**Horizontal automatic welding platform**

**What and for whom**
- A floor-standing machine that welds a straight, horizontal outside-corner seam on sheet-metal boxes with a laser gun of the hand-held kind.
- Small cabinet shops order it from our catalogue. They weld these seams by hand today, and long ones wander.
- 100 machines a year.

**Work**
- Boxes up to 1,200 x 750 mm on the table, 150 kg.
- Seams up to 1,200 mm long at the bottom front corner. Horizontal joints up to 400 mm above the table should also be reachable.
- The beam stays within 0.5 mm of the joint.
- Welds at 5 to 60 mm/s and goes back over the full stroke within 12 s.

**Operator**
- Table top 850 to 1,100 mm above the floor.
- Motion controls usable 3 m from the machine.
- Two drawers for tools, 15 kg each.

**Must fit**
- A standard gun, supplied with the machine: grip 50 mm wide and 44 mm thick, fibre plug on the grip, wire guide beside the nozzle. The mount carries 3 kg at the nozzle.
- Laser source, chiller and wire feeder stand on the floor beside it.
- Single-phase 220 V, 500 W without the laser.

**Limits**
- Floor space 2,300 x 1,600 mm, including everything that moves; drawers shut, hoses aside.
- At most 320 kg, for a van's tail lift.
- Indoors, with spatter and grinding dust. The buyer provides the laser-safe booth.
- Emergency stop to IEC 60204-1; it must stop both motion and beam.

**Our works**
- A general machine builder: machining, sheet metal, welding, painting and electrical assembly. Outside suppliers cast, mould, forge, extrude, grind and plate.

# The design

**What has to move, and from which side**

Either the box or the gun can travel. A 1,200 mm box that slides its own length sweeps 2,400 mm, more than the floor allows, and 150 kg would have to start and stop. The gun moves.

The seam is the box's bottom front corner, so the gun must come from below. A beam over the table would need a long arm hanging down past the box, and would obstruct loading. I put the travel axis on a low ledge in front of the table instead. The ledge is at 520 mm and the table top at 972 mm. The gun points up at 35 degrees.

**Letting the beam reach the corner**

If the box stood flush with the table's edge, the table would crowd the nozzle. A stop bar therefore holds the box 28 mm forward of it: the bar's rear face is at 380 mm from the front, the table's edge at 408. The bar's underside is 33 mm above the table, which leaves the corner open.

The bar is 50 mm square steel tube with 2 mm walls. A push of 100 N at mid-length bends it 100 x 1,692³ / (48 x 210,000 x 141,500) = 0.34 mm. Under each end sits a rest with a front lip, screwed to the ear through a slot, so that the bar can be set parallel to the travel. The rests stay when the bar is unscrewed, and it comes back to the same setting. It is sawn 0.2 to 0.5 mm short, to lift out between the ears.

A side fence slides 68 mm. Fully right, it stands about 20 mm inside the beam's reach, so a seam starts at its very end.

**Frame and table**

The frame is welded mostly from 50 mm square tube. At 100 a year, sawn tube and laser-cut sheet need no tooling, and a welded frame can be adjusted where it matters.

The table is 10 mm aluminium, 1,700 x 877 mm, about 40 kg. Steel of that thickness would add 77 kg and take the machine from about 285 kg to about 360, over the limit. Three joists leave clear spans of at most 470 mm. With all 1,500 N at the middle of one joist, its stress is 1,500 x 777 / 4 / 5,660 = 51 MPa. A box first set down on the rear edge loads the rear rail, which is free over 1,600 mm: 1,500 x 1,600 / 4 / 6,880 = 87 MPa, with about 3.5 mm of sag.

Two rows of eleven M8 threads in the table take clamps that press a box against the fence; two clamps come with the machine. They are bought and not in the model. Set screws close the threads, since dust would fall through them onto the control gear.

**The travel axis**

A belt on a 30 mm pulley moves 94 mm a turn, so 5 mm/s would be about 3 rpm at the motor without a gearbox. A 20 x 10 ball screw turns at 30 rpm there, and at 900 rpm for the 150 mm/s return.

A 5 mm lead would need 1,350 rpm for the 12 s return. Even a plain 20 mm bar, held firmly at one end and supported 1,545 mm away, whirls near 1,600 rpm, and the thread's root lowers that, so hardly any margin would be left.

The 400 W servo gives 1.27 N m, or 0.9 x 2π x 1.27 / 0.010 = 718 N. Welding puts hardly any force on the gun, and a start at 0.5 m/s² takes about 0.02 N m for the 20 kg carriage and 0.08 N m for the screw, the coupling and the motor's rotor. The motor is much stronger than the motion needs, and its 2,100 N peak would crush a hand caught by the carriage. The drive's torque limit is therefore set to 0.24 N m, a push of 0.9 x 2π x 0.24 / 0.010 = 136 N, under the 140 N that ISO/TS 15066 allows on a squeezed hand. Without any losses it would be 151 N, so the limit must be lowered if the measured push passes 140 N. Starts are to be tested too. Two polyurethane buffers at each end, rated 1,500 N apiece, would take even the full peak and give 3 mm, and the guide blocks have 7 mm of rail left beyond buffer contact.

Two 15 mm profile rails with four blocks guide the saddle. A back-to-back bearing pair locates the screw at the motor end; the far bearing floats, so heat can lengthen the screw.

**Keeping the path straight on a welded frame**

The 1,664 mm base is a bought aluminium profile with milled seats, parallel within 0.02 mm. The frame can't match that, so the base stands on four steel pads, with two shims at each. Its bolt holes are 10 mm for M6, to take up the weldment's scatter.

Two dowels align the motor plate. The front one fits a round hole and the rear one a slot along their line, because two round holes would fight over any pitch error.

A fixed cover keeps spatter off rails and screw. The saddle reaches round its edges, which hang 3 mm below the tops of the base's walls. There is no wiping seal, so fine dust can enter.

**Height, stand-off and angle by hand**

These are set once per job, so motors would earn little.

- **Height:** a Tr18 x 4 screw lifts a slider on two 16 mm rods. Its lead angle is about 4.5 degrees, so it holds when released. The full 450 mm upward takes 112.5 turns.
- **Stand-off:** a Tr12 x 2 screw and two 10 mm rods give 90 mm.
- **Angle:** two M8 bolts clamp a swivel at 58 mm radius. The payload asks for 3 x 9.81 x 0.27 = 8 N m. At 25 N m a bolt pulls about 15.6 kN, and one friction face then holds 2 x 15,600 x 0.15 x 0.058 = 270 N m.

Shaft clamps and thumb screws lock both slides. The gun's grip lies in a phenolic channel, which keys it and insulates it from the frame. A steel strap with silicone pads holds it down.

**How the pieces are made**

- Frame members are S235 tube, sawn and, where needed, drilled or milled.
- Panels, drawers and deck are DC01 sheet, laser-cut and, where needed, bent.
- Saddle, bearing blocks and slides are milled 6061. Seats that must line up are bored in one set-up.
- Column and module cover are sawn from 6063 extrusions, whose ports take the end screws.
- Bushes are turned bronze, pressed in.
- Motor, ball screw, rails, lead screws, drawer slides, gun and control gear are bought.

**Controls, cables and stopping**

The touchscreen and an emergency stop sit in a pendant that lifts off two hangers; its coiled cord draws out to 6 m. A second stop, in series with the first, is fixed at the front of the upper left panel. Either one opens a two-channel safety relay. That removes the drive's torque and opens the contactor, the welder's interlock and the supply of the laser-enable relays.

Motor cables enter the frame through an oval hole below the motor. The trigger lead follows the carriage in a drag chain. The fibre and wire liner hang free.

**Assembly and service**

The frame is welded and painted, then takes the wired gear plate. The module is shimmed and built up in place. The column is built on the bench, where its screw bearings are pressed on by their inner rings before the rods go in. Drawers, panels, table, bar and pendant follow.

One nipple, reached through the tail plate, greases the ball nut and all four blocks. The motor comes off without disturbing the screw's bearings.

**Check against the brief**

- **Box and table load:** 1,200 x 750 mm fits the table and the strength is met, with at most 87 of S235's 235 MPa in the rear rail at 150 kg. The table's sag is to be tested.
- **Seam length:** met, 1,330 mm from the fence for 1,200.
- **Joints up to 400 mm above the table:** met with the gun pointing up, when the beam reaches 442 mm; missed for top corners above 95 mm. The bar covers at least the band from 33 to 83 mm, and turning the box frees only some of these joints: one halfway up a 120 mm box stays at 60 mm. For these the box is clamped, the bar's four screws are undone and the bar lifts out.
- **Beam within 0.5 mm:** to be tested. A hard push on the bar uses up much of it, and 147 N all of it, so the bar needs a stiffer section. The errors of bar, table, travel and mount must then be added up.
- **Speed:** return met, 1,350 / 150 = 9 s and 0.3 s for start and stop, under 12 s. Welding at 60 mm/s is met too, at 360 rpm. Steadiness at 5 mm/s is to be tested.
- **Table height:** met, 972 mm, between 850 and 1,100.
- **Controls at 3 m:** not yet shown on all sides. The cord starts at the right rear corner, so 3.5 m would serve only behind the machine and to its right. It needs up to 1.7 + 1.3 m round the cabinet and 3 m beyond, and draws out to just these 6 m, so it needs a longer coil. At each front corner it is laid in a hook below the ledge, where the carriage can't catch it.
- **Drawers:** two, rated 15 kg each; to be tested. They open 330 mm, so the back of the 470 mm tray stays inside.
- **Gun and 3 kg payload:** the swivel holds. The grip has only 0.05 mm of room in its channel, which must be widened to the gun maker's tolerance; the whole mount's stiffness is to be tested.
- **Supply:** 220 V met. The torque limit holds the motor to 0.24 x 94 = 23 W at its shaft, even in a start at full speed. With about 22 W of controls, 455 W are left for losses; to be measured.
- **Floor space:** met, about 2,040 x 1,440 mm of 2,300 x 1,600. Laser source, chiller and wire feeder stand beside it; the hose length for the travel has to be worked out. At the right end the fibre plug overhangs the cabinet by 300 mm.
- **Mass:** the pieces add up to about 285 kg, more than the 250 kg first estimated but under 320; to be weighed.
- **Spatter and dust:** to be tested, once the module cover has wiping lips and the control gear a sealed case; the panels have 2 mm gaps all round.
- **Emergency stop:** the circuit cuts motion and beam; conformity is to be tested. The pendant's button can be carried off, so a second, in series with it, is fixed round the left front corner, 0.5 m behind the front edge and 846 mm above the floor.
- **Volume:** not shown. None of the frame or sheet pieces needs a mould, but the works' hours for 100 machines a year have to be worked out.

Other weak spots: with the gun pointing 45 degrees down, it reaches top corners only up to 95 mm above the table. Higher ones need a taller column, unless the buyer, still to be asked, can turn such boxes over. The gun must be drawn back before it is raised past the bar. The screw's bearing blocks have just 0.05 mm of room between the base's shoulders, so a tight base will need fitting. The table plate's cut edges must be broken by hand.

**A carriage that still strikes**

The torque limit holds down the carriage's push, but not its blow. The screw has an inertia of 0.00018 kg m², and the coupling and the motor's rotor add about 0.00008. On the return they and the 20 kg carry 0.5 x 20 x 0.15² + 0.5 x 0.00026 x 94² = 1.4 J, and a hand caught against something fixed takes all of it. A soft edge that stops the drive, or a guard, has to be worked out and tested. The model that follows has neither, and that holds up release.

design.py (build123d, millimetres) builds the pieces and their assembly, and ends with product, the parts list, where each made piece names the folder of its shop programs. Its other words: bodies: what moves as one, the first standing still; joins: how the copies of a body hold; joints: a tree, each at 0 in the pose drawn; after: joints that move first; holds_by: the pair that keeps a setting, or hand, or load; stops: copies that meet at the end of a range; couples: gears, screws, belts and cables; cables: drawn only; order: each copy with the way it comes from, and how far; show: about six seconds of the product at work; carries: the load of its use; yearly: how many are made in a year; spec: the ratings, loads, sizes and flows of such a product; drives: what moves each axis; tools: tool points with their payload; unit: two parts of one bought reducer or screw. Part 1 of 4:

FILE: design.py
"""Horizontal automatic welding platform: a servo module carries a laser gun along the front edge of a table."""
from math import cos, radians, sin

from build123d import *


UP, DOWN, RIGHT, LEFT, REAR, FRONT = (0, 0, 1), (0, 0, -1), (1, 0, 0), (-1, 0, 0), (0, 1, 0), (0, -1, 0)
BOTH, CUT, ORIGIN = (-1, 1), Mode.SUBTRACT, [(0, 0, 0)]


def polar(radius, angle):
    return radius * cos(radians(angle)), radius * sin(radians(angle))


def row(first, last, count):
    return [first + (last - first) * k / (count - 1) for k in range(count)]


def four(x, y):
    return [(i * x, j * y) for i in BOTH for j in BOTH]


# ---- Metric screws
PITCH = {3: 0.5, 4: 0.7, 5: 0.8, 6: 1, 8: 1.25, 20: 2.5}
CLEARANCE = {3: 3.4, 4: 4.5, 5: 5.5, 6: 6.6, 8: 9}
COUNTERBORE = {3: 6.5, 4: 8, 5: 10, 6: 11}
CAP_HEAD = {3: 5.5, 4: 7, 5: 8.5, 6: 10}
BUTTON_HEAD = {3: 5.7, 4: 7.6, 5: 9.5, 6: 10.5}
SUNK_HEAD = 2.24  # ISO 10642, in diameters
STUD_FLANGE, LOCK_WASHER_T, CLINCH_SHANK = 0.8, 0.7, 5.4
THICK_WASHERS = {4: (4.3, 12, 1.6), 6: (6.4, 17, 3)}  # DIN 7349: bore, outside, thickness
STUD_L = {4: 10, 6: 12}
RIVET_NUTS = {4: (6.1, 8.5), 5: (7.1, 10), 6: (9.1, 12)}  # hole, length as set
LEAD_IN, PRESS, PIN_PRESS, RUNNING, SLIP = 0.5, 0.055, 0.04, 0.05, 0.03
BUSH_PLAY = 0.08  # a bush's bore closes by 0.03 as it is pressed in
BEARING_FIT, END_FLOAT = 0.01, 0.3  # journals k6, seats H7
DOWEL_TIGHT, DOWEL_FREE = 4.98, 5.03  # reamed for ISO 2338 pins of 5

# ---- Frame
TUBE, TUBE_WALL, LIGHT_WALL, TUBE_R = 50, 2.5, 2, 4
HALF = TUBE / 2
WIDTH, DEPTH, LEDGE_DEPTH = 1700, 1285, 408
FRAME_Z, LEDGE_Z, FRAME_TOP = 127, 520, 962
TABLE_DEPTH = DEPTH - LEDGE_DEPTH
TABLE_Y = LEDGE_DEPTH + TABLE_DEPTH / 2
SIDE_X, INNER_X = WIDTH / 2 - HALF, WIDTH / 2 - TUBE
LOWER_H, UPPER_H = LEDGE_Z - FRAME_Z - 2 * TUBE, FRAME_TOP - TUBE - LEDGE_Z
LEDGE_RAIL_L = DEPTH - TUBE
LOWER_Z, UPPER_Z = (FRAME_Z + LEDGE_Z) / 2, LEDGE_Z + UPPER_H / 2
JOIST_X = 520
VENT_D = 5.5
OVAL_Y, OVAL = 122, (58, 30)
FOOT_INSET, FOOT_PAD, PAD_T, FOOT_D, FOOT_THREAD, FOOT_H = 68, 110, 12, 68, 20, 140
MODULE_PAD, MODULE_PAD_Y, MODULE_PAD_X = (40, 140), 122, row(-690, 690, 4)
SHIM_T, SHIM_Y = 1.5, (10, 62)  # two shims a pad, picked from 0.05 to 3, set the module flat and parallel to the table within 0.1
SHEET_T, RISER_T, FLOOR_T, SHEET_LAP = 1.5, 2, 1, 15
RISER_W, RISER_DROP, DECK_FRONT = 1614, 4, 40
DECK_Z = LEDGE_Z + SHEET_T
DECK_GROMMET, GROMMET_D = (120, 250), 25

# ---- Table, stop bar and fence
TABLE_T, TABLE_INSET, TABLE_END = 10, 20, 40
TABLE_Z = FRAME_TOP + TABLE_T
TABLE_ROW_X = row(TABLE_END - WIDTH / 2, WIDTH / 2 - TABLE_END, 8)
TABLE_ROW_Y = row(TABLE_END - TABLE_DEPTH / 2, TABLE_DEPTH / 2 - TABLE_END, 5)
TABLE_SCREWS = [(x, s * (TABLE_DEPTH / 2 - TABLE_INSET)) for s in BOTH for x in TABLE_ROW_X]
TABLE_SCREWS += [(s * (WIDTH / 2 - TABLE_INSET), y) for s in BOTH for y in TABLE_ROW_Y]
EAR_T, EAR_FLANGE, EAR_Z, EAR_H, EAR_SLOT = 4, 42, 649, 327, 52
EAR_SCREW_Z = row(681, 939, 3)
EAR_SCREWS = [(s * SIDE_X, z) for s in BOTH for z in EAR_SCREW_Z]
BAR_Y, BAR_Z, BAR_SCREW, BAR_SLOT, PLUG_T = 355, 1030, 13, 40, 10
BAR_L = WIDTH - 2 * EAR_T  # sawn 0.2 to 0.5 short, to lift out between the ears
REST_T, REST_H, REST_LIP, REST_SCREWS = 12, 28, (10, 20), [(s * 8, -39) for s in BOTH]  # from the bar's axis
FENCE_X, FENCE_Y, FENCE_L, FENCE_W, FENCE_H, FENCE_T = -734, 690, 556, 105, 25, 3  # x is its locating face
FENCE_SCREWS, FENCE_TRAVEL = [(-18, s * 204) for s in BOTH], 68  # slid right, it stands 21 inside the beam's reach
TABLE_EARTH = (FENCE_X + FENCE_SCREWS[0][0], FENCE_Y - TABLE_Y)  # under the fence
CLAMP_HOLES = [(x, y - TABLE_Y) for x in row(-440, 560, 11) for y in (480, 800)]  # M8, clear of the joists

# ---- Panels and drawers
PANEL_GAP, PANEL_SINK, PANEL_SCREW, TAB, TAB_T = 2, 4.5, 20, 30, 4
CONTROL_AT, CONTROL_POCKET, CONTROL_PITCH, CONTROL_DROP, CONTROL_D = (-168, 81), (274, 109, 30), 87, 12, 30
SOCKET_AT, SOCKET_POCKET, SOCKET_PITCH, SOCKET_D = (331, -60), (219, 67, 26), 54, 22
PENDANT_LEAD, CORD_D, GLAND_D, GLAND_H = (-700, 160), 9, 16, 25  # in the upper rear panel
STOP_AT = (350, 130)  # the fixed emergency stop, at the front of the upper left panel
PANEL_EARTH = {("upper", "right"): (-250, -120), ("lower", "right"): (150, -60), ("upper", "left"): (-250, -120), ("lower", "left"): (-450, 60),
               ("upper", "rear"): (500, -120), ("lower", "rear"): (500, 60)}
FRAME_EARTH_X = -650
LOOP_R, LOOP_DROP = 30, 270  # slack of the leads behind the control panel
PEDAL_COIL_R, PEDAL_TURNS = 100, 4  # the pedal's 3 m lead, coiled in the right drawer
DRAWER_X, DRAWER_OPENING = (INNER_X + HALF) / 2, INNER_X - HALF
FRONT_SIZE = (768, 286, 16)
PULL_SIZE, PULL_WINDOW, PULL_UP = (148, 59), (130, 50), 60
SLIDE_T, SLIDE_H, SLIDE_L, SLIDE_Y, SLIDE_OUT = 12.7, 45, 450, 18, 330
SLIDE_SCREW_Y, TRAY_SCREW_Y = (35, LEDGE_DEPTH + 35), (80, 240, 400)
TRAY_SIZE, TRAY_T, TRAY_Z = (DRAWER_OPENING - 2 * SLIDE_T, 470, 140), 1, 210
TRAY_TAB, TRAY_LAP, RIB_SIZE, RIB_FLANGE = 28, 0.1, (730, 40, 16), 14
FRONT_STUDS = [(x, z - 43) for x, z in four(362, 52)]  # through the tray's corner tabs

# ---- Travel module: x along it, y from its middle, z from its underside
MODULE_Y, MODULE_Z = 115, 524
MODULE_L, MODULE_W, MODULE_H, END_T = 1688, 160, 127, 12
PROFILE_L = MODULE_L - 2 * END_T
BASE_H, BASE_WALL, BASE_FLOOR, SEAT_Z, SEAT_T, SEAT_Y = 67, 3, 6, 20, 8, 35
COVER_W, COVER_Z, COVER_T, COVER_R = 133, 64, 2, 24
BASE_PORTS, COVER_PORTS = [(s * 68, 13) for s in BOTH], [(s * 34, 118) for s in BOTH]
HOLD_DOWN_Y, HOLD_DOWN_D = 24, 10  # 2 of float each way for the weldment
HOLD_DOWNS = [(x, s * HOLD_DOWN_Y) for x in MODULE_PAD_X for s in BOTH]
MOTOR_DOWELS, DOWEL_IN, END_SINK = [(s * 40, 15) for s in BOTH], 8, 5.5  # dowels put the motor plate on the screw's axis
DOWEL_SLOT_L = 7  # the front dowel locates the motor plate; the rear one, in a slot along their line, only keeps it from turning
AXIS_Z, SADDLE_X, TRAVEL, BALL_LEAD = 58, -708, (-15, 1365), 10
SADDLE_L, WING_L, WING_Y, WING_Z, WING_TOP, NECK_Y = 110, 170, 68, 76, 130, 75.5
SADDLE_Z, SADDLE_DECK, BRIDGE_Y, BRIDGE_Z, TUNNEL_Y, TUNNEL_Z = 48, 62, 45, 94, 31, 82
WING_SCREWS = [(x, s * 74) for x in (-68, 0, 68) for s in BOTH]
RAIL_Y, RAIL_SIZE, RAIL_L, RAIL_X = 50, 15, 1520, -33  # size 15 profile rail
DATUM_Y, DATUM_H, DATUM_W = RAIL_Y + RAIL_SIZE / 2, 3, 5  # rails and bearing blocks lie against a milled shoulder on each seat
RAIL_HOLES, RAIL_GRIP = row(-750, 750, 26), 9.7  # 60 mm pitch
BLOCK_AT, BLOCK_W, BLOCK_HOLES, BLOCK_GRIP = four(32, RAIL_Y), 34, four(13, 13), 7.5
BLOCK_SCREWS = [(x + i, y + j) for x, y in BLOCK_AT for i, j in BLOCK_HOLES]
BALL_D, NUT_D, NUT_FLANGE_T, HOUSING_L, HOUSING_W = 20, 36, 10, 44, 2 * TUNNEL_Y - RUNNING  # the saddle's tunnel locates the housing
NUT_SCREWS, HOUSING_SCREWS = [polar(47 / 2, a) for a in (0, 45, 135, 180, 225, 315)], four(14, 24)
BUFFER_D, BUFFER_L, BUFFER_STUD, BUFFER_AT = 20, 20, (6, 10), [(s * 39, 3) for s in BOTH]  # a pair gives 3 under the 2100 N of a drive without its torque limit; the rails end after 7
GREASE_SIZE, GREASE_SCREWS = (72, 20, 12), [(s * 20, 0) for s in BOTH]
NIPPLE_X, NIPPLE_Z, GREASE_PORT = -100, BRIDGE_Z + GREASE_SIZE[2] / 2, 10  # reached through the tail plate at travel 0
TAIL_X = SADDLE_X + TRAVEL[0] - SADDLE_L / 2 - BUFFER_L
THRUST_X = SADDLE_X + TRAVEL[1] + SADDLE_L / 2 + BUFFER_L
SUPPORT_W, SUPPORT_TOP, SUPPORT_GRIP, SUPPORT_BORE, TAIL_T, THRUST_T = 2 * DATUM_Y - RUNNING, 26, 32, 26, 20, 30
SUPPORT_SCREWS = [(x, s * RAIL_Y) for x in (TAIL_X - TAIL_T / 2, THRUST_X + THRUST_T / 2) for s in BOTH]
B6002, B6001, B688 = (15, 32, 9, 20.4), (12, 28, 8, 17.1), (8, 16, 5, 10.6)  # bore, outside, width, inner ring
TRAVEL_SEAT, HEIGHT_SEAT, CROSS_SEAT = [size[1] + BEARING_FIT for size in (B6002, B6001, B688)]
TOP_SEAT = B6001[1] - 0.02  # N7: this ring has no shoulder under it
THRUST_DOWELS = [(s * RAIL_Y, THRUST_T / 2 + s * 9) for s in BOTH]  # take the screw's thrust into the base
CAP_SIZE, CAP_T, CAP_SPIGOT, CAP_GAP, CAP_SCREWS, SPACER_L = 48, 6, 2, 0.3, four(18, 18), 10
JOURNAL_X = THRUST_X + THRUST_T - CAP_SPIGOT - 2 * B6002[2]
SPACER_X = JOURNAL_X + 2 * B6002[2]
TAIL_BEARING_X = TAIL_X - 1 - B6002[2]
COUPLING_X, COUPLING_D, HUB_L, SPIDER_L, SCREW_END_D = 784, 40, 20, 10, 12
MOTOR_SIZE, MOTOR_L, MOTOR_FLANGE, MOTOR_SPIGOT, MOTOR_SHAFT = 80, 120, 8, 70, 14
MOTOR_PLUGS = [(-10, 50), (-10, 84)]  # power and encoder
MOTOR_SCREWS = [polar(90 / 2, a) for a in (45, 135, 225, 315)]
SENSOR_X, SENSOR_Z, SENSOR_SCREW, SENSOR_T = (SADDLE_X - 14, SADDLE_X + 50, SADDLE_X + 1364), 59, 9, 9
BASE_THREADS = [  # size, mouths, the way they face, depth
    (4, [(RAIL_X + x, s * RAIL_Y, SEAT_Z) for s in BOTH for x in RAIL_HOLES], UP, SEAT_T), (6, [(x, y, SEAT_Z) for x, y in SUPPORT_SCREWS], UP, SEAT_T),
    *[(5, [(s * PROFILE_L / 2, y, z) for y, z in BASE_PORTS], (s, 0, 0), 16) for s in BOTH],
    (3, [(x + s * SENSOR_SCREW, MODULE_W / 2, SENSOR_Z) for x in SENSOR_X for s in BOTH], REAR, BASE_WALL)]
FLAG_SCREWS, FLAG_Z = [(s * 5, 104) for s in BOTH], 68.5
CHAIN_Y, CHAIN_W, CHAIN_H, CHAIN_END_L, CHAIN_Z, CHAIN_SPARE = 250, 26, 20, 44, 110, 35
CHAIN_BRACKET_X, CHAIN_BRACKET_SCREWS = 36, [(s * 10, 90) for s in BOTH]
CHAIN_HOLES, TROUGH_X, TROUGH_W, TROUGH_H = [(36, s * 6) for s in BOTH], (-800, 60), 38, 16

# ---- Column: from the height screw's axis, on top of the foot plate
CARRIAGE_X, CARRIAGE_W, CARRIAGE_T = (-139, 78), 174, 12
COLUMN_X, FOOT_X, FOOT_T = -66, (-73, 33), 15
FOOT_SCREWS, FOOT_DOWELS = [(x, s * 73) for x in (-46, 20) for s in BOTH], [(-24, s * 73) for s in BOTH]
COLUMN_BACK, COLUMN_T, COLUMN_W, COLUMN_H, TOP_T, TOP_FRONT = -52, 27, 110, 612, 12, 26
COLUMN_MID = COLUMN_BACK + COLUMN_T / 2
COLUMN_PORT_Y, COLUMN_BACK_HOLES = 41, [(s * 22, z) for s in BOTH for z in row(156, 456, 3)]
COLUMN_PORTS = [(COLUMN_MID, s * COLUMN_PORT_Y) for s in BOTH]
ROD_D, ROD_AT, ROD_SEAT = 16, [(0, s * 37) for s in BOTH], 3
BUSH_D, BUSH_L, BUSH_FLANGE = 20, 20, (24, 3)
HEIGHT_D, HEIGHT_LEAD = 18, 4  # Tr18 x 4
HEIGHT_NUT_D, HEIGHT_NUT_L, HEIGHT_NUT_FLANGE, HEIGHT_NUT_SCREWS = 28, 30, 6, four(14, 14)
SLIDER_SIZE, SLIDER_Z = (46, 110, 68), 120
HEIGHT_DOWN, STOP_PIN_D, STOP_PIN_SEAT = 22, 8, 7.98  # a pin stops the slider where the fibre plug still clears the module at any swivel
HEIGHT_STOP = (22.5, SLIDER_Z - SLIDER_SIZE[2] / 2 - HEIGHT_DOWN - STOP_PIN_D / 2)
LOCK_D, LOCK_L = 5, 20  # a thumb screw in each slider presses one rod against its two bushes
WHEEL_D, WHEEL_H, WHEEL_HUB, GRIP_AT, WHEEL_SET_Z = 108, 41, 32, polar(45, -38), 8
SLIT = 1.5
HEIGHT_CLAMP = dict(bore=B6001[0], back=26, nose=19, half=14, t=22, lock_x=12, lock=5, sink=6, fix_at=[(-20.5, s * 7) for s in BOTH], fix=4, slit_to=-15)
WHEEL_Z = COLUMN_H + TOP_T + HEIGHT_CLAMP["t"] + 1

# ---- Stand-off slide: from its screw's axis, at the inner face of the front end plate
CROSS_X, CROSS_Y, CROSS_L, CROSS_H, CROSS_BASE_T, CROSS_END_T, CROSS_END_W = 52, -48, 150, 84, 14, 10, 40
CROSS_BACK = SLIDER_SIZE[0] / 2 - CROSS_X
CROSS_MOUNT = four(20, 16)
CROSS_ROD_D, CROSS_ROD_Z, CROSS_BUSH_D = 10, 32, 14
CROSS_RODS = [(0, s * CROSS_ROD_Z) for s in BOTH]
CROSS_PORTS = [(CROSS_BACK + CROSS_BASE_T / 2, s * CROSS_ROD_Z) for s in BOTH]
CROSS_D, CROSS_LEAD, CROSS_NUT = 12, 2, (20, 24)  # Tr12 x 2
CROSS_SLIDER_T, CROSS_SLIDER_L, CROSS_SLIDER_Y, CROSS_SLIDER_LOW = 26, 60, 110, -48  # underside
CROSS_CLAMP = dict(bore=B688[0], back=24, nose=15, half=10, t=14, lock_x=9.5, lock=4, sink=0, fix_at=[(-19, 5.4), (-11, 5.4)], fix=3, slit_to=-21.5)  # one jaw is free
KNOB_D, KNOB_H, KNOB_HUB, KNOB_SET_Z = 50, 33, 20, 7
KNOB_Z = CROSS_END_T + CROSS_CLAMP["t"] + 1

# ---- Swivel and gun
ELEVATION, LEAN = 35, 10
SWIVEL = (-45 - ELEVATION, 60 - ELEVATION)  # the barrel from 45 down to 60 up
SWIVEL_T, SWIVEL_R, SLOT_R, BOLT_ANGLES = 15, 72, 58, (50, -10)
ARC_NUT, NUT_GROOVE = (18, 10), (18.6, 11)  # width and height; both bolts at 25 N m press it on with 45 MPa
SWIVEL_SCREWS, PIVOT_D, PIVOT_JOURNAL = four(18, 17), 12, 10
ARM_T, ARM_GROOVE = 12, 3
ARM_BOLTS = [polar(SLOT_R, a - ELEVATION) for a in BOLT_ANGLES]
CRADLE_T, CRADLE_TOP, CRADLE_ROOT, CRADLE_SCREWS, CRADLE_END = 12, -16, (-53, 38), row(-38, 24, 3), 162
GUN_AT, GUN_T, GUN_L, GUN_TAIL, MIRROR_Y, TIP_Y = (74, -93), 44, 212, (33, 85), 107, 364
GRIP_ANGLE, GRIP_W, GRIP_OFF, GRIP_L, SOCKET_END = -30, 50, 4, 148, 228
STRAP_AT, STRAP_W, STRAP_T, STRAP_HALF, STRAP_SCREWS = 118, 46, 2, 46, four(14, 39)
LINER_SIZE, LINER_T, LINER_SINK = (60, 56, 27), 7, 3  # the grip's seat, in a pocket of the cradle
GUN_PAD, GUN_PAD_X, GUN_PAD_SQUEEZE = (10, 44, 4), 15, 0.8  # 40 Shore A; with the strap's feet screwed home the pair presses with 770 N
STRAP_FOOT, STRAP_ROOF = STRAP_T + LINER_SINK - LINER_T - GUN_T / 2, GUN_T / 2 + GUN_PAD[2] - GUN_PAD_SQUEEZE
WIRE_ANGLE, WIRE_AIM, WIRE_RING, FORK_AT = 28, 369, 150, (43, 205)
PLUG_SCREW_Z = (261, 291, 331)
LENS_D, LENS_T, COLLIMATOR_AT, FOCAL_LENGTH, WINDOW_D, WINDOW_T, WINDOW_AT = 20, 4, 130, 200, 18, 2, 185
FOCUS_AT = WIRE_AIM - FOCAL_LENGTH - LENS_T / 2  # the focus lies where the wire meets the beam

# ---- Pendant: z out of the cabinet's side
PENDANT_AT, PENDANT_W, PENDANT_H, PENDANT_T, PENDANT_SEAM, PENDANT_WALL = (852, 1041, 790), 380, 314, 76, 30, 3
PENDANT_R, PENDANT_DIP, PENDANT_BUTTON = 42, 32, (151, 111)
PENDANT_SCREWS, SCREEN_DEPTH, SCREEN_STUDS, GLASS_ROOM = four(165, 62), 34, four(70, 93), 1.2
SCREEN_Y, SCREEN_SIZE, SCREEN_WINDOW, GLASS_SIZE, GLASS_UP = -25, (280, 197), (260, 170), (211, 117), 9
HANGER_AT, HANGER_D, HANGER_NECK, HANGER_L = [(s * 140, 138) for s in BOTH], 16, 10, 10
CORD_AT, SCREEN_PLUG = (110, 18), (18, 34, 16)  # the cord leaves by the underside
COIL_R, COIL_PITCH, COIL_TURNS = 32, 10, 38  # its coiled part hangs behind the cabinet and draws out to 6 m
CORD_HOOK, CORD_HOOK_Z = (34, 50, 26, 30), 410  # depth, back, lip and width
HANGER_GROOVE = (PENDANT_AT[0] - WIDTH / 2, PENDANT_AT[0] - WIDTH / 2 + PENDANT_WALL + 0.3)

# ---- Control gear
GEAR_SIZE, GEAR_T, GEAR_HOLE = (620, 470), 2, 11.5
GEAR_STUDS = four(250, (FRAME_TOP - LEDGE_Z) / 2)
DIN_L, DIN_H, DIN_AT, DIN_SCREW = 340, 7.5, ((-110, 100), (-110, -90)), 160
DIN_GEAR = {  # place on the plate; width, height, depth
    "Breaker": ((-235, 100), (36, 82, 70)), "Contactor": ((-190, 100), (45, 78, 86)), "Power supply": ((-138, 100), (40, 90, 100)),
    "Safety relay": ((-93, 100), (45, 99, 112)), "PLC": ((-11, 100), (114, 100, 74)), "Terminal strip": ((-150, -90), (124, 48, 42))}
DRIVE_AT, DRIVE_SIZE, FILTER_AT, FILTER_SIZE, LUG = (190, 95), (48, 150, 150), (250, -100), (50, 66, 30), 7
BOARD_AT, BOARD_SIZE, BOARD_T, BOARD_HOLES, STANDOFF_L = (140, -100), (90, 64), 1.6, four(40, 27), 10
EARTH_AT, DRIVE_PLUGS, BOARD_PLUGS = (-270, -160), row(-58, 58, 5), [(-37, 10), (-37, -10), (37, 10), (37, -10)]
CLIP_BORES, CLIP_T, SLIDER_CLIP_AT = {"Motor cable clip": 14, "Cable clip": 9.5, "Trigger lead clip": 4.5}, 1.5, (-18, -20)
CLIP_AT = [(770, LEDGE_DEPTH + HALF, 0), (200, LEDGE_DEPTH + HALF, 0), (JOIST_X, 620, -90), (JOIST_X, 800, 180)]

# ---- Where the groups stand
MODULE = Pos(0, MODULE_Y, MODULE_Z)
SCREW_AXIS = MODULE * Pos(0, 0, AXIS_Z) * Plane.YZ.location
SADDLE = MODULE * Pos(SADDLE_X, 0, 0)
COLUMN = SADDLE * Pos(COLUMN_X, 0, WING_TOP + CARRIAGE_T + FOOT_T)
SLIDER = COLUMN * Pos(0, 0, SLIDER_Z)
CROSS = SLIDER * Pos(CROSS_X, CROSS_Y, 0)
CROSS_FRONT = CROSS * Plane.XZ.location
CROSS_REAR = CROSS * Pos(0, CROSS_L, 0) * Rot(-90, 0, 0)
CROSS_SLIDER = CROSS * Pos(0, CROSS_SLIDER_Y, 0)
SWIVEL_PLATE = CROSS_SLIDER * Plane.YZ.offset(CROSS_SLIDER_T / 2).location
HEAD = CROSS_SLIDER * Pos(CROSS_SLIDER_T / 2 + SWIVEL_T, 0, 0) * Rot(ELEVATION, 0, 0)
GUN_IN_HEAD = Pos(*GUN_AT, CRADLE_TOP - LINER_SINK + LINER_T + GUN_T / 2) * Rot(0, 0, LEAN)
GRIP_IN_GUN = Pos(0, MIRROR_Y, 0) * Rot(0, 0, GRIP_ANGLE)
STRAP_IN_HEAD = GUN_IN_HEAD * GRIP_IN_GUN * Pos(STRAP_AT, GRIP_OFF, 0)
WIRE_IN_GUN = Pos(0, WIRE_AIM, 0) * Rot(0, 0, WIRE_ANGLE) * Rot(90, 0, 0)
BARREL, FIBRE = Rot(-90, 0, 0), GRIP_IN_GUN * Plane.YZ.location
GUN = HEAD * GUN_IN_HEAD
PENDANT = Pos(PENDANT_AT) * Plane.YZ.location
GEAR = Pos(JOIST_X + HALF + GEAR_T, TABLE_Y, (LEDGE_Z + FRAME_TOP) / 2 - HALF) * Plane.YZ.location
DRAWERS = [Pos(s * DRAWER_X, 0, LOWER_Z) * Rot(-90, 0, 0) * Rot(0, 0, 180) for s in BOTH]
OPENINGS = {}  # place, width, height, screws in a row
for level, y, z, span, high, count in (("lower", DEPTH / 2, LOWER_Z, DEPTH, LOWER_H, 3), ("upper", TABLE_Y, UPPER_Z, TABLE_DEPTH, UPPER_H, 2)):
    for side, s in (("left", -1), ("right", 1)):
        OPENINGS[level, side] = (Pos(s * (WIDTH / 2 - PANEL_SINK), y, z) * Rot(0, 0, s * 90) * Plane.XZ.location, span - 2 * TUBE, high, count)
    OPENINGS[level, "rear"] = (Pos(0, DEPTH - PANEL_SINK, z) * Rot(0, 0, 180) * Plane.XZ.location, 2 * INNER_X, high, 3)
CONTROLS = OPENINGS["upper", "right"][0] * Pos(*CONTROL_AT, -CONTROL_POCKET[2])
SOCKETS = OPENINGS["lower", "right"][0] * Pos(*SOCKET_AT, -SOCKET_POCKET[2])
CONTROL_HOLES = [(k * CONTROL_PITCH, -CONTROL_DROP) for k in (-1, 0, 1)]
SOCKET_POLES = {"Mains inlet": 3, "Pedal socket": 2, "Welder socket": 6}
SOCKET_HOLES = [(k * SOCKET_PITCH, 0) for k in (-1, 0, 1)]
HEIGHT = (-HEIGHT_DOWN, COLUMN_H - SLIDER_Z - CROSS_H / 2)
STAND_OFF = (CROSS_SLIDER_L / 2 - CROSS_SLIDER_Y, CROSS_L - CROSS_SLIDER_Y - CROSS_SLIDER_L / 2)


# ======== Features
def at(points, way=UP):
    """Places on a face that looks this way."""
    return [Plane(origin=p, z_dir=way).location for p in points]


def on_z(z, points=((0, 0),), way=UP):
    return at([(x, y, z) for x, y in points], way)


def on_x(x, points=((0, 0),), way=RIGHT):
    return at([(x, y, z) for y, z in points], way)


def on_y(y, points=((0, 0),), way=REAR):
    return at([(x, y, z) for x, z in points], way)


def outline(corners, plane=Plane.XY):
    """A sketch through corners (x, y) or (x, y, radius)."""
    with BuildSketch(plane) as sketch:
        Polygon(*[c[:2] for c in corners], align=None)
        for x, y, *radius in corners:
            if radius and radius[0]:
                fillet(sketch.vertices().sort_by_distance((x, y, 0))[0], radius[0])
    return sketch.sketch


def oblong(x0, x1, y0, y1, r=0):
    return [(x0, y0, r), (x1, y0, r), (x1, y1, r), (x0, y1, r)]


def centred(w, h, r=0, x=0, y=0):
    return oblong(x - w / 2, x + w / 2, y - h / 2, y + h / 2, r)


def mirrored(half):
    return half + [(-x, *rest) for x, *rest in reversed(half)]


def prism(corners, start, end, plane=Plane.XY, mode=Mode.ADD):
    extrude(outline(corners, plane.offset(start)), amount=end - start, dir=plane.z_dir, mode=mode)


def turned(profile, mode=Mode.ADD):
    revolve(outline(profile, Plane.XZ), Axis.Z, mode=mode)


def round_bar(d, start, end, places=ORIGIN, mode=Mode.ADD):
    with Locations(*places), Locations((0, 0, (start + end) / 2)):
        Cylinder(d / 2, abs(end - start), mode=mode)


def taper(d0, d1, start, end, places=ORIGIN, mode=Mode.ADD):
    with Locations(*places), Locations((0, 0, (start + end) / 2)):
        Cone(d0 / 2, d1 / 2, end - start, mode=mode)


def hexagon(flats, start, end, mode=Mode.ADD):
    prism([polar(flats / 2 / cos(radians(30)), 60 * k) for k in range(6)], start, end, mode=mode)


def slots(plane, points, length, width, depth, angle=0):
    with BuildSketch(plane, mode=Mode.PRIVATE) as sketch, Locations(*points):
        SlotOverall(length, width, rotation=angle)
    extrude(sketch.sketch, amount=depth, dir=-plane.z_dir, mode=CUT)


def arc_slot(first, last, width, depth, mode=CUT):
    with BuildSketch(mode=Mode.PRIVATE) as sketch:
        SlotArc(Edge.make_three_point_arc(*[polar(SLOT_R, a) for a in row(first, last, 3)]), width)
    extrude(sketch.sketch, amount=depth, dir=UP, mode=mode)


def drilled(places, d, depth):
    round_bar(d, -depth, 0, places, CUT)


def tapped(places, d, depth):
    """A blind thread, with its core hole three pitches deeper."""
    core, bottom = d - PITCH[d], depth + 3 * PITCH[d]
    drilled(places, d, depth)
    drilled(places, core, bottom)
    taper(0, core, -bottom - 0.3 * core, -bottom, places, CUT)


def counterbored(places, d, depth, sink):
    drilled(places, CLEARANCE[d], depth)
    drilled(places, COUNTERBORE[d], sink)


def countersunk(places, d, depth):
    drilled(places, CLEARANCE[d], depth)
    taper(d, SUNK_HEAD * d, -(SUNK_HEAD - 1) * d / 2, 0, places, CUT)


def seat(places, d, depth):
    """A bored seat with its lead-in."""
    drilled(places, d, depth)
    taper(d, d + 2 * LEAD_IN, -LEAD_IN, 0, places, CUT)


def journal(d, start, end):
    """A length of shaft with a lead-in at its end."""
    back = end - LEAD_IN if end > start else end + LEAD_IN
    turned([(0, start), (d / 2, start), (d / 2, back), (d / 2 - LEAD_IN, end), (0, end)])


def nut_holes(places, d):
    seat(places, RIVET_NUTS[d][0], TUBE_WALL)


def tube(length, w=TUBE, h=TUBE, wall=TUBE_WALL, mitred=()):
    """Hollow section along x; the ends that are mitred have their long side at -y."""
    prism(centred(w, h, TUBE_R), -length / 2, length / 2, Plane.YZ)
    prism(centred(w - 2 * wall, h - 2 * wall, TUBE_R - wall), -length / 2, length / 2, Plane.YZ, CUT)
    for s in mitred:
        prism([(s * (length / 2 + 1), -w / 2 - 1), (s * (length / 2 + 1), w / 2 + 1), (s * (length / 2 - w - 1), w / 2 + 1)], -h, h, mode=CUT)


def channel(w, h, t):
    """The section of a sheet with two edges bent up at a radius of one thickness."""
    return mirrored([(w / 2, 0, 2 * t), (w / 2, h), (w / 2 - t, h), (w / 2 - t, t, t)])


def pan(w, l, h, t):
    """A sheet with four edges bent up; the corners stay open by 0.3, with a relief at the bends."""
    prism(channel(w, h, t), 2 * t - l / 2, l / 2 - 2 * t, Plane.XZ)
    prism(channel(l, h, t), 2 * t - w / 2, w / 2 - 2 * t, Plane.YZ)
    for s in BOTH:
        prism(centred(t, l - 2 * t - 0.6, x=s * (w - t) / 2), 3 * t, h)
        prism(centred(w - 2 * t, t, y=s * (l - t) / 2), 3 * t, h)


# ======== Frame
def make_long_rail():
    with BuildPart() as rail:
        tube(WIDTH, mitred=BOTH)
        drilled(on_y(HALF, [(100, 0)]), VENT_D, TUBE_WALL)
    return rail.part


def make_side_rail():
    with BuildPart() as rail:
        tube(DEPTH, mitred=BOTH)
    return rail.part


def make_ledge_rail():
    with BuildPart() as rail:
        tube(LEDGE_RAIL_L, mitred=[-1])
    return rail.part


def make_cable_rail():
    with BuildPart() as rail:
        add(make_ledge_rail())
        slots(Plane.XZ.offset(HALF), [(OVAL_Y - LEDGE_RAIL_L / 2, 0)], *OVAL, TUBE)
    return rail.part


def make_table_rail():
    with BuildPart() as rail:
        tube(WIDTH, mitred=BOTH)
        nut_holes(on_z(HALF, [(x, TABLE_INSET - HALF) for x in TABLE_ROW_X]), 5)
        nut_holes(on_y(-HALF, [(s * SIDE_X, EAR_SCREW_Z[2] - FRAME_TOP + HALF) for s in BOTH], FRONT), 6)
        drilled(on_y(HALF, [(100, 0)]), VENT_D, TUBE_WALL)
    return rail.part


def make_table_side_rail():
    with BuildPart() as rail:
        tube(TABLE_DEPTH, mitred=BOTH)
        nut_holes(on_z(HALF, [(x, TABLE_INSET - HALF) for x in TABLE_ROW_Y]), 5)
    return rail.part


def make_pendant_rail():
    with BuildPart() as rail:
        add(make_table_side_rail())
        nut_holes(on_y(-HALF, [(PENDANT_AT[1] + x - TABLE_Y, PENDANT_AT[2] + z - FRAME_TOP + HALF) for x, z in HANGER_AT], FRONT), 5)
    return rail.part


def lower_post(thickness, sides):
    with BuildPart() as post:
        tube(LOWER_H, h=thickness)
        for s in sides:
            nut_holes(on_z(s * thickness / 2, [(0, SLIDE_SCREW_Y[0] - HALF)], (0, 0, s)), 4)
    return post.part


def make_corner_post():
    return lower_post(TUBE, [1])


def make_centre_post():
    return lower_post(TUBE, BOTH)


def make_inner_post():  # stands behind the side panel, under the riser
    return lower_post(HALF, [1])


def make_upper_post():
    with BuildPart() as post:
        tube(UPPER_H)
        nut_holes(on_y(-HALF, [(z - UPPER_Z, 0) for z in EAR_SCREW_Z[:2]], FRONT), 6)
    return post.part


def make_rear_post():
    with BuildPart() as post:
        tube(LOWER_H + TUBE + UPPER_H)
        drilled(on_y(-HALF, way=FRONT), VENT_D, TUBE_WALL)
    return post.part


def make_cross_rail():
    with BuildPart() as rail:
        tube(2 * INNER_X, wall=LIGHT_WALL)
        drilled(on_y(HALF, [(100, 0)]), VENT_D, LIGHT_WALL)
    return rail.part


def make_table_joist():
    with BuildPart() as joist:
        tube(TABLE_DEPTH - 2 * TUBE, wall=LIGHT_WALL)
        drilled(on_y(HALF), VENT_D, LIGHT_WALL)
    return joist.part


def make_ledge_joist():
    with BuildPart() as joist:
        tube(LEDGE_DEPTH - TUBE, wall=LIGHT_WALL)
        drilled(on_y(HALF), VENT_D, LIGHT_WALL)
    return joist.part


def make_foot_pad():
    with BuildPart() as pad:
        prism(centred(FOOT_PAD, FOOT_PAD, 3), 0, PAD_T)
        drilled(on_z(PAD_T), FOOT_THREAD, PAD_T)
    return pad.part


def make_module_pad():
    with BuildPart() as pad:
        prism(centred(*MODULE_PAD, 3), 0, PAD_T)
        drilled(on_z(PAD_T, [(0, MODULE_Y - MODULE_PAD_Y + s * HOLD_DOWN_Y) for s in BOTH]), 6, PAD_T)
    return pad.part


def make_module_shim():  # slides in past the slackened bolt
    with BuildPart() as shim:
        prism(oblong(-MODULE_PAD[0] / 2, MODULE_PAD[0] / 2, *SHIM_Y, 3), 0, SHIM_T)
        slots(Plane.XY.offset(SHIM_T), [(0, 0)], 2 * HOLD_DOWN_Y + CLEARANCE[6], CLEARANCE[6], SHIM_T, 90)
    return shim.part


def make_panel_tab():
    with BuildPart() as tab:
        prism(mirrored([(TAB / 2, -PANEL_SCREW), (TAB / 2, TAB - PANEL_SCREW, 5)]), 0, TAB_T)
        drilled(on_z(TAB_T), 4, TAB_T)
    return tab.part


def make_cord_hook():  # keeps the pendant's cord below the ledge at a front corner
    (out, back, lip, w), t = CORD_HOOK, TAB_T
    with BuildPart() as hook:
        prism([(0, 0, 2 * t), (out, 0, 2 * t), (out, lip), (out - t, lip), (out - t, t, t), (t, t, t), (t, back), (0, back)], -w / 2, w / 2, Plane.XZ)
    return hook.part


def make_deck():
    with BuildPart() as deck:
        prism(oblong(-INNER_X - SHEET_LAP, INNER_X + SHEET_LAP, DECK_FRONT, LEDGE_DEPTH, 2), 0, SHEET_T)
        prism(oblong(5 - INNER_X, INNER_X - 5, LEDGE_DEPTH, LEDGE_DEPTH + SHEET_LAP), 0, SHEET_T)
        for x in MODULE_PAD_X:
            prism(centred(MODULE_PAD[0] + 2, MODULE_PAD[1] + 2, 3, x, MODULE_PAD_Y), 0, SHEET_T, mode=CUT)
        drilled(on_z(SHEET_T, [DECK_GROMMET]), GROMMET_D, SHEET_T)
        drilled(on_z(SHEET_T, [(x, CHAIN_Y + y) for x, y in CHAIN_HOLES]), CLEARANCE[4], SHEET_T)
    return deck.part


def make_riser():
    with BuildPart() as riser:
        prism(oblong(-RISER_W / 2, RISER_W / 2, 0, TABLE_Z - RISER_DROP - DECK_Z, 2), 0, RISER_T)
    return riser.part


def make_floor_panel():
    with BuildPart() as floor:
        y = TABLE_DEPTH / 2 - TUBE
        prism(centred(2 * (INNER_X + SHEET_LAP), 2 * y - 10, 2), 0, FLOOR_T)
        prism(centred(2 * INNER_X - 10, 2 * (y + SHEET_LAP), 2), 0, FLOOR_T)
        prism(centred(TUBE + 10, TUBE + 10, 4, y=-y - HALF), 0, FLOOR_T, mode=CUT)
    return floor.part


def make_levelling_foot():
    with BuildPart() as foot:
        turned([(0, 0), (FOOT_D / 2, 0), (FOOT_D / 2, 9, 2), (15, 20), (11, 33), (9, 34), (9, 37), (0, 37)])
        hexagon(21, 36, 43)
        round_bar(FOOT_THREAD, 43, FOOT_H)
    return foot.part


# ======== Table, stop bar and fence
def make_table_plate():
    with BuildPart() as plate:
        prism(centred(WIDTH, TABLE_DEPTH, 2), 0, TABLE_T)
        countersunk(on_z(TABLE_T, TABLE_SCREWS), 5, TABLE_T)
        drilled(on_z(TABLE_T, CLAMP_HOLES), 8, TABLE_T)
        drilled(on_z(TABLE_T, [TABLE_EARTH, *[(FENCE_X + x, FENCE_Y - TABLE_Y + y) for x, y in FENCE_SCREWS]]), 6, TABLE_T)
    return plate.part


def make_right_ear():
    """From the frame's corner, at the ear's lower end."""
    with BuildPart() as ear:
        t, y, z = EAR_T, BAR_Y - LEDGE_DEPTH, BAR_Z - EAR_Z
        prism([(-EAR_FLANGE, 0), (0, 0, 2 * t), (0, -3 * t), (-t, -3 * t), (-t, -t, t), (-EAR_FLANGE, -t)], 0, EAR_H)
        prism([(-3 * t, 0), (-20, 0, 2), (-41, 26, 4), (-41, 258, 4), (y - 26, 296, 4), (y - 26, z + 26, 2), (y + 26, z + 26, 2),
               (y + 26, EAR_H - 7, 2), (y + 32, EAR_H - 7, 2), (y + 32, EAR_H), (-3 * t, EAR_H)], -t, 0, Plane.YZ)
        slots(Plane.XZ.offset(t), [(-HALF, h - EAR_Z) for h in EAR_SCREW_Z], EAR_SLOT, CLEARANCE[6], t, 90)
        slots(Plane.YZ, [(y, z + h) for h in (BAR_SCREW, -BAR_SCREW, REST_SCREWS[0][1])], BAR_SLOT, CLEARANCE[6], t)
    return ear.part


def make_left_ear():
    with BuildPart() as ear:
        add(make_right_ear().mirror(Plane.YZ))
    return ear.part


def make_stop_bar():
    with BuildPart() as bar:
        tube(BAR_L, wall=LIGHT_WALL)
    return bar.part


def make_bar_plug():
    with BuildPart() as plug:
        size = TUBE - 2 * LIGHT_WALL - 0.3
        prism(centred(size, size, 2.5), 0, PLUG_T)
        drilled(on_z(PLUG_T, [(0, s * BAR_SCREW) for s in BOTH]), 6, PLUG_T)
    return plug.part


def make_bar_rest():
    """A ledge under the bar and a lip before it; it keeps the bar's setting while the bar is out."""
    (lip, high), low = REST_LIP, -HALF - REST_H
    with BuildPart() as rest:
        prism([(-HALF - lip, low, 2), (HALF - 3, low, 2), (HALF - 3, -HALF, 2), (-HALF, -HALF), (-HALF, high - HALF, 2), (-HALF - lip, high - HALF, 2)], 0, REST_T)
        drilled(on_z(REST_T, REST_SCREWS), 6, REST_T)
    return rest.part


def make_fence():
    t = FENCE_T
    with BuildPart() as fence:
        prism([(-FENCE_W, 0), (0, 0, 2 * t), (0, FENCE_H), (-t, FENCE_H), (-t, t, t), (-FENCE_W, t)], -FENCE_L / 2, FENCE_L / 2, Plane.XZ)
        slots(Plane.XY.offset(t), [(x - FENCE_TRAVEL / 2, y) for x, y in FENCE_SCREWS], FENCE_TRAVEL + 6, CLEARANCE[6], t)
    return fence.part


# ======== Panels and drawers
def panel_screws(opening):
    _, w, h, count = OPENINGS[opening]
    return [(x, s * (h / 2 - PANEL_SCREW)) for s in BOTH for x in row(PANEL_SCREW - w / 2, w / 2 - PANEL_SCREW, count)]


def panel(opening, pocket=None, pocket_at=None, gland=None):
    _, w, h, _ = OPENINGS[opening]
    with BuildPart() as sheet:
        prism(centred(w - 2 * PANEL_GAP, h - 2 * PANEL_GAP, 2), 0, SHEET_T)
        drilled(on_z(SHEET_T, panel_screws(opening)), CLEARANCE[4], SHEET_T)
        if pocket:
            prism(centred(pocket[0] - 2 * SHEET_T, pocket[1] - 2 * SHEET_T, 1, *pocket_at), 0, SHEET_T, mode=CUT)
        if gland:
            drilled(on_z(SHEET_T, [gland]), GLAND_D + 0.3, SHEET_T)
    return sheet.part


def make_control_panel():
    return panel(("upper", "right"), CONTROL_POCKET, CONTROL_AT)


def make_socket_panel():
    return panel(("lower", "right"), SOCKET_POCKET, SOCKET_AT)


def make_upper_left_panel():
    with BuildPart() as sheet:
        add(panel(("upper", "left")))
        drilled(on_z(SHEET_T, [STOP_AT]), CONTROL_D + 0.5, SHEET_T)
    return sheet.part


def make_lower_left_panel():
    return panel(("lower", "left"))


def make_upper_rear_panel():
    return panel(("upper", "rear"), gland=PENDANT_LEAD)


def make_lower_rear_panel():
    return panel(("lower", "rear"))


def make_control_pocket():
    with BuildPart() as pocket:
        pan(*CONTROL_POCKET, SHEET_T)
        drilled(on_z(SHEET_T, CONTROL_HOLES), CONTROL_D + 0.5, SHEET_T)  # IEC 60947-5-1 size D30
    return pocket.part


def make_socket_pocket():
    with BuildPart() as pocket:
        pan(*SOCKET_POCKET, SHEET_T)
        drilled(on_z(SHEET_T, SOCKET_HOLES), SOCKET_D + 0.3, SHEET_T)
    return pocket.part


def make_drawer_front():
    with BuildPart() as front:
        pan(*FRONT_SIZE, SHEET_T)
        prism(centred(*PULL_WINDOW, 1, y=PULL_UP), 0, SHEET_T, mode=CUT)
    return front.part


def make_weld_stud(d):
    with BuildPart() as stud:
        round_bar(d + 1.5, 0, STUD_FLANGE)
        round_bar(d, STUD_FLANGE, STUD_FLANGE + STUD_L[d])
    return stud.part


def make_drawer_tray():
    """A tab at each end of the side walls folds round the end wall; the front's studs and the rear screws pass through both."""
    (w, l, h), t = TRAY_SIZE, TRAY_T
    end = l / 2 - t - TRAY_LAP
    side = [(w / 2 - TRAY_TAB, l / 2), (w / 2, l / 2, 2 * t), (w / 2, -l / 2, 2 * t), (w / 2 - TRAY_TAB, -l / 2),
            (w / 2 - TRAY_TAB, t - l / 2), (w / 2 - t, t - l / 2, t), (w / 2 - t, l / 2 - t, t), (w / 2 - TRAY_TAB, l / 2 - t)]
    corners = [(x, z + LOWER_Z - TRAY_Z) for x, z in FRONT_STUDS]
    with BuildPart() as tray:
        prism(channel(w, h, t), 2 * t - end, end - 2 * t, Plane.XZ)
        prism(channel(2 * end, h, t), 2 * t - w / 2, w / 2 - 2 * t, Plane.YZ)
        for s in BOTH:
            prism([(s * x, *rest) for x, *rest in side], 3 * t, h)
        drilled(on_x(w / 2, [(y - SHEET_T - l / 2, LOWER_Z - TRAY_Z) for y in TRAY_SCREW_Y]), CLEARANCE[4], w)
        drilled(on_y(-l / 2, corners, FRONT), 6, 3 * t)
        drilled(on_y(l / 2, corners), CLEARANCE[4], 3 * t)
    return tray.part


def make_tray_rib():  # a hat section, spot-welded under the tray's floor
    (l, w, h), t = RIB_SIZE, TRAY_T
    with BuildPart() as rib:
        prism(mirrored([(w / 2, 0, 2 * t), (w / 2, h - t, t), (w / 2 + RIB_FLANGE, h - t), (w / 2 + RIB_FLANGE, h), (w / 2 - t, h, 2 * t), (w / 2 - t, t, t)]), -l / 2, l / 2, Plane.YZ)
    return rib.part


def make_drawer_pull():
    (w, h), (a, b) = PULL_SIZE, PULL_WINDOW
    with BuildPart() as pull:
        prism([(-h / 2, 0), (-h / 2, -2.5), (0, -6, 150), (h / 2, -2.5), (h / 2, 0)], -w / 2, w / 2, Plane.YZ)
        prism(centred(a - 0.3, b - 0.3, 2), 0, 20)
        prism([(3 - b / 2, -7), (3 - b / 2, 18, 10), (b / 2 - 3, 18, 4), (b / 2 - 3, 0), (12, 0), (12, -7)], 3 - a / 2, a / 2 - 3, Plane.YZ, CUT)
        for s in BOTH:  # barbs
            prism([(s * (b / 2 - 1), SHEET_T + 0.2), (s * (b / 2 + 0.7), SHEET_T + 0.2), (s * (b / 2 - 1), 9)], -10, 10, Plane.YZ)
    return pull.part


def make_slide_channel():
    h = SLIDE_H / 2
    with BuildPart() as slide:
        prism(mirrored([(h, 0), (h, 10), (18, 10), (18, 8.8), (h - 1.5, 8.8), (h - 1.5, 1.5)]), -SLIDE_L, 0, Plane.XZ)
        prism(oblong(-h, h, SLIDE_L - 2, SLIDE_L), 0, 10)
        prism(oblong(-6, 6, 0, 4), 0, 7)
        drilled(on_z(1.5, [(0, y - SLIDE_Y) for y in SLIDE_SCREW_Y]), CLEARANCE[4], 1.5)
    return slide.part


def make_slide_runner():
    h = SLIDE_H / 2 - 1.6
    with BuildPart() as slide:
        prism(mirrored([(15, SLIDE_T), (15, 8.7), (h, 8.7), (h, 1.6), (17, 1.6), (13.5, 7), (13.5, SLIDE_T - 2)]), 2 - SLIDE_L, 0, Plane.XZ)
        prism(oblong(-6, 6, SLIDE_OUT + 4, SLIDE_OUT + 8), 4.2, SLIDE_T)
        drilled(on_z(SLIDE_T, [(0, y - SLIDE_Y) for y in SLIDE_SCREW_Y]), 12, 2)
        drilled(on_z(SLIDE_T, [(0, y - SLIDE_Y) for y in TRAY_SCREW_Y]), 4, 2)
    return slide.part

# ======== Travel module
def make_module_base():
    """The module maker's profile; it comes with underside, rail seats, shoulders and ends milled, the seats parallel within 0.02."""
    w, end, rib, wall = MODULE_W / 2, PROFILE_L / 2, DATUM_Y + DATUM_W, MODULE_W / 2 - BASE_WALL
    with BuildPart() as base:
        prism(mirrored([(w, 0, 1), (w, 5), (w - 1.5, 5), (w - 1.5, 7.5), (w, 7.5), (w, BASE_H, 1), (wall, BASE_H, 1), (wall, 44), (wall - 2, SEAT_Z, 2), (rib, SEAT_Z),
                        (rib, SEAT_Z + DATUM_H), (DATUM_Y + LEAD_IN, SEAT_Z + DATUM_H), (DATUM_Y, SEAT_Z + DATUM_H - LEAD_IN), (DATUM_Y, SEAT_Z),
                        (SEAT_Y, SEAT_Z, 1), (SEAT_Y, BASE_FLOOR, 2)]), -end, end, Plane.YZ)
        for s in BOTH:
            prism(oblong(s * 45, s * 62, 4, SEAT_Z - SEAT_T, 1.5), -end, end, Plane.YZ, CUT)
        drilled(on_x(end, BASE_PORTS), 5 - PITCH[5], PROFILE_L)
        for d, mouths, way, depth in BASE_THREADS:
            drilled(at(mouths, way), d, depth)
        seat(on_x(end, MOTOR_DOWELS), DOWEL_TIGHT, DOWEL_IN)
        seat(on_z(SEAT_Z, [(THRUST_X + x, y) for y, x in THRUST_DOWELS]), DOWEL_TIGHT, SEAT_T)
        drilled(on_z(BASE_FLOOR, HOLD_DOWNS), HOLD_DOWN_D, BASE_FLOOR)
    return base.part


def make_module_cover():
    w, t, (port_y, port_z) = COVER_W / 2, COVER_T, COVER_PORTS[1]
    with BuildPart() as cover:
        prism(mirrored([(w, MODULE_H, COVER_R), (w, COVER_Z, 0.5), (w - t, COVER_Z, 0.5), (w - t, MODULE_H - t, COVER_R - t), (port_y + 4, MODULE_H - t, 1),
                        (port_y + 4, port_z - 4, 3.5), (port_y - 4, port_z - 4, 3.5), (port_y - 4, MODULE_H - t, 1)]), -PROFILE_L / 2, PROFILE_L / 2, Plane.YZ)
        drilled(on_x(PROFILE_L / 2, COVER_PORTS), 4 - PITCH[4], PROFILE_L)
        for s in BOTH:
            drilled(on_x(s * PROFILE_L / 2, COVER_PORTS, (s, 0, 0)), 4, 12)
    return cover.part


def end_plate():
    with BuildPart() as plate:
        prism(mirrored([(MODULE_W / 2, 0, 1), (MODULE_W / 2, BASE_H, 3), (COVER_W / 2, BASE_H + 4, 8), (COVER_W / 2, MODULE_H, COVER_R)]), 0, END_T)
        counterbored(on_z(END_T, BASE_PORTS), 5, END_T, END_SINK)
        countersunk(on_z(END_T, COVER_PORTS), 4, END_T)
    return plate.part


def make_tail_plate():
    with BuildPart() as plate:
        add(end_plate())
        drilled(on_z(END_T, [(0, NIPPLE_Z)]), GREASE_PORT, END_T)  # for the grease gun's nozzle
    return plate.part


def make_motor_plate():
    front, rear = MOTOR_DOWELS
    with BuildPart() as plate:
        add(end_plate())
        seat(on_z(END_T, [(0, AXIS_Z)]), MOTOR_SPIGOT, 4)  # 80 mm servo flange: spigot 70, four M6 on a circle of 90
        drilled(on_z(END_T, [(0, AXIS_Z)]), COUPLING_D + 4, END_T)
        drilled(on_z(END_T, [(x, AXIS_Z + y) for x, y in MOTOR_SCREWS]), 6, END_T)
        seat(on_z(0, [front], DOWN), DOWEL_FREE, END_T)
        slots(Plane.XY.offset(END_T), [rear], DOWEL_SLOT_L, DOWEL_FREE, END_T)
        chamfer(plate.edges(Select.LAST).group_by(Axis.Z)[0], LEAD_IN)
    return plate.part


def support(t, seat_depth, buffers):
    """A bearing block that bridges the rail seats, between their shoulders; z is the ball screw's axis."""
    with BuildPart() as block:
        prism(oblong(-SUPPORT_W / 2, SUPPORT_W / 2, SEAT_Z - AXIS_Z, SUPPORT_TOP, 1), 0, t)
        drilled(on_z(t), SUPPORT_BORE, t)
        seat(on_z(t), TRAVEL_SEAT, seat_depth)
        high = AXIS_Z - SEAT_Z + SUPPORT_TOP
        counterbored(on_y(SUPPORT_TOP, [(s * RAIL_Y, t / 2) for s in BOTH]), 6, high, high - SUPPORT_GRIP)
        tapped(buffers, BUFFER_STUD[0], BUFFER_STUD[1] + 2)
    return block.part


def make_tail_block():  # the 6002 bearing floats in it
    return support(TAIL_T, B6002[2] + 3, on_z(TAIL_T, BUFFER_AT))


def make_thrust_block():  # holds the pair of 7002 bearings
    with BuildPart() as block:
        add(support(THRUST_T, 2 * B6002[2] + CAP_SPIGOT, on_z(0, BUFFER_AT, DOWN)))
        tapped(on_z(THRUST_T, CAP_SCREWS), 4, 12)
        drilled(on_y(SEAT_Z - AXIS_Z, THRUST_DOWELS, FRONT), 5.1, 9)
    return block.part


def make_bearing_cap():
    with BuildPart() as cap:
        prism(centred(CAP_SIZE, CAP_SIZE, 5), 0, CAP_T)
        round_bar(B6002[1] - 0.1, -CAP_SPIGOT - CAP_GAP, 0)  # bears on the outer rings before the flange seats
        drilled(on_z(CAP_T), SUPPORT_BORE, CAP_T + CAP_SPIGOT + CAP_GAP)
        drilled(on_z(CAP_T, CAP_SCREWS), CLEARANCE[4], CAP_T)
    return cap.part


def sleeve(bore, d, length):
    with BuildPart() as ring:
        turned([(bore / 2, LEAD_IN), (bore / 2 + LEAD_IN, 0), (d / 2, 0), (d / 2, length - LEAD_IN), (d / 2 - LEAD_IN, length), (bore / 2 + 0.3, length), (bore / 2, length - 0.3)])
    return ring.part


def make_bearing_spacer():
    return sleeve(B6002[0] + 0.1, BALL_D, SPACER_L)


def make_saddle():
    with BuildPart() as saddle:
        prism(mirrored([(TUNNEL_Y, TUNNEL_Z), (TUNNEL_Y, SADDLE_Z), (NECK_Y, SADDLE_Z), (NECK_Y, WING_Z), (WING_Y, WING_Z), (WING_Y, SADDLE_DECK),
                        (BRIDGE_Y, SADDLE_DECK), (BRIDGE_Y, BRIDGE_Z)]), -SADDLE_L / 2, SADDLE_L / 2, Plane.YZ)
        for s, play in zip(BOTH, (0, 0.5)):  # the front lip is the datum of the front guide blocks
            prism(oblong(-SADDLE_L / 2, SADDLE_L / 2, s * (RAIL_Y + BLOCK_W / 2 + play), s * NECK_Y), SADDLE_Z - DATUM_H, SADDLE_Z)
        for s in BOTH:
            prism(oblong(-WING_L / 2, WING_L / 2, s * WING_Y, s * MODULE_W / 2), WING_Z, WING_TOP)
            drilled(on_y(s * MODULE_W / 2, FLAG_SCREWS, (0, s, 0)), 3, MODULE_W / 2 - WING_Y)
        drilled(on_y(MODULE_W / 2, [(CHAIN_BRACKET_X + x, z) for x, z in CHAIN_BRACKET_SCREWS]), 4, MODULE_W / 2 - WING_Y)
        counterbored(on_z(BRIDGE_Z, BLOCK_SCREWS), 4, BRIDGE_Z - SADDLE_Z, BRIDGE_Z - SADDLE_Z - BLOCK_GRIP)
        counterbored(on_z(BRIDGE_Z, HOUSING_SCREWS), 5, BRIDGE_Z - TUNNEL_Z, 5.5)
        tapped(on_z(WING_TOP, WING_SCREWS), 5, 12)
        drilled(on_z(BRIDGE_Z, GREASE_SCREWS), 4, BRIDGE_Z - TUNNEL_Z)
    return saddle.part


def make_grease_distributor():  # one funnel nipple feeds the ball nut and the four guide blocks
    l, w, h = GREASE_SIZE
    nipple = on_x(NIPPLE_X, [(0, NIPPLE_Z - BRIDGE_Z)], LEFT)
    with BuildPart() as block:
        prism(centred(l, w, 1), 0, h)
        round_bar(6, NIPPLE_X, 0, nipple)
        round_bar(8, -4, 0, nipple)
        taper(2, 6, -2, 0, nipple, CUT)
        drilled(on_z(h, GREASE_SCREWS), CLEARANCE[4], h)
    return block.part


def make_nut_housing():
    high = TUNNEL_Z - AXIS_Z
    with BuildPart() as housing:
        prism(centred(HOUSING_W, 2 * high, 2), -HOUSING_L / 2, HOUSING_L / 2)
        seat(on_z(HOUSING_L / 2), NUT_D, HOUSING_L)  # DIN 69051 nut 20 x 10: body 36, bolt circle 47
        tapped(on_z(HOUSING_L / 2, NUT_SCREWS), 6, 12)
        tapped(on_y(high, [(y, x) for x, y in HOUSING_SCREWS]), 5, 12)
    return housing.part


def make_guide_rail():
    w = RAIL_SIZE / 2
    with BuildPart() as rail:
        prism(mirrored([(w, 0), (w, 4), (w - 2, 6), (w - 2, 9), (w, 11), (w, RAIL_SIZE, 1)]), -RAIL_L / 2, RAIL_L / 2, Plane.YZ)
        drilled(on_z(RAIL_SIZE, [(x, 0) for x in RAIL_HOLES]), CLEARANCE[4], RAIL_SIZE)
        drilled(on_z(RAIL_SIZE, [(x, 0) for x in RAIL_HOLES]), 7.5, RAIL_SIZE - RAIL_GRIP)
    return rail.part


def make_guide_block():
    w, top = RAIL_SIZE / 2 + RUNNING, SADDLE_Z - SEAT_Z
    with BuildPart() as block:
        for half, high, length in ((BLOCK_W / 2, top, 39.4), (BLOCK_W / 2 - 0.5, top - 1, 61.4)):
            prism(mirrored([(half, high), (half, 4.3), (w - 0.3, 4.3), (w - 2, 6), (w - 2, 9), (w, 11), (w, RAIL_SIZE + RUNNING)]), -length / 2, length / 2, Plane.YZ)
        drilled(on_z(top, BLOCK_HOLES), 4, 5)
    return block.part


def make_ball_screw():
    with BuildPart() as screw:
        round_bar(BALL_D, TAIL_BEARING_X + B6002[2], JOURNAL_X)
        journal(B6002[0], TAIL_BEARING_X, COUPLING_X - 2)
        round_bar(B6002[0] + BEARING_FIT, TAIL_BEARING_X, SPACER_X)
        round_bar(14.3, TAIL_BEARING_X - 1.1, TAIL_BEARING_X)  # DIN 471 groove
        journal(B6002[0], TAIL_BEARING_X - 1.1, TAIL_BEARING_X - 4)
        journal(SCREW_END_D, COUPLING_X - 2, COUPLING_X + HUB_L)
    return screw.part
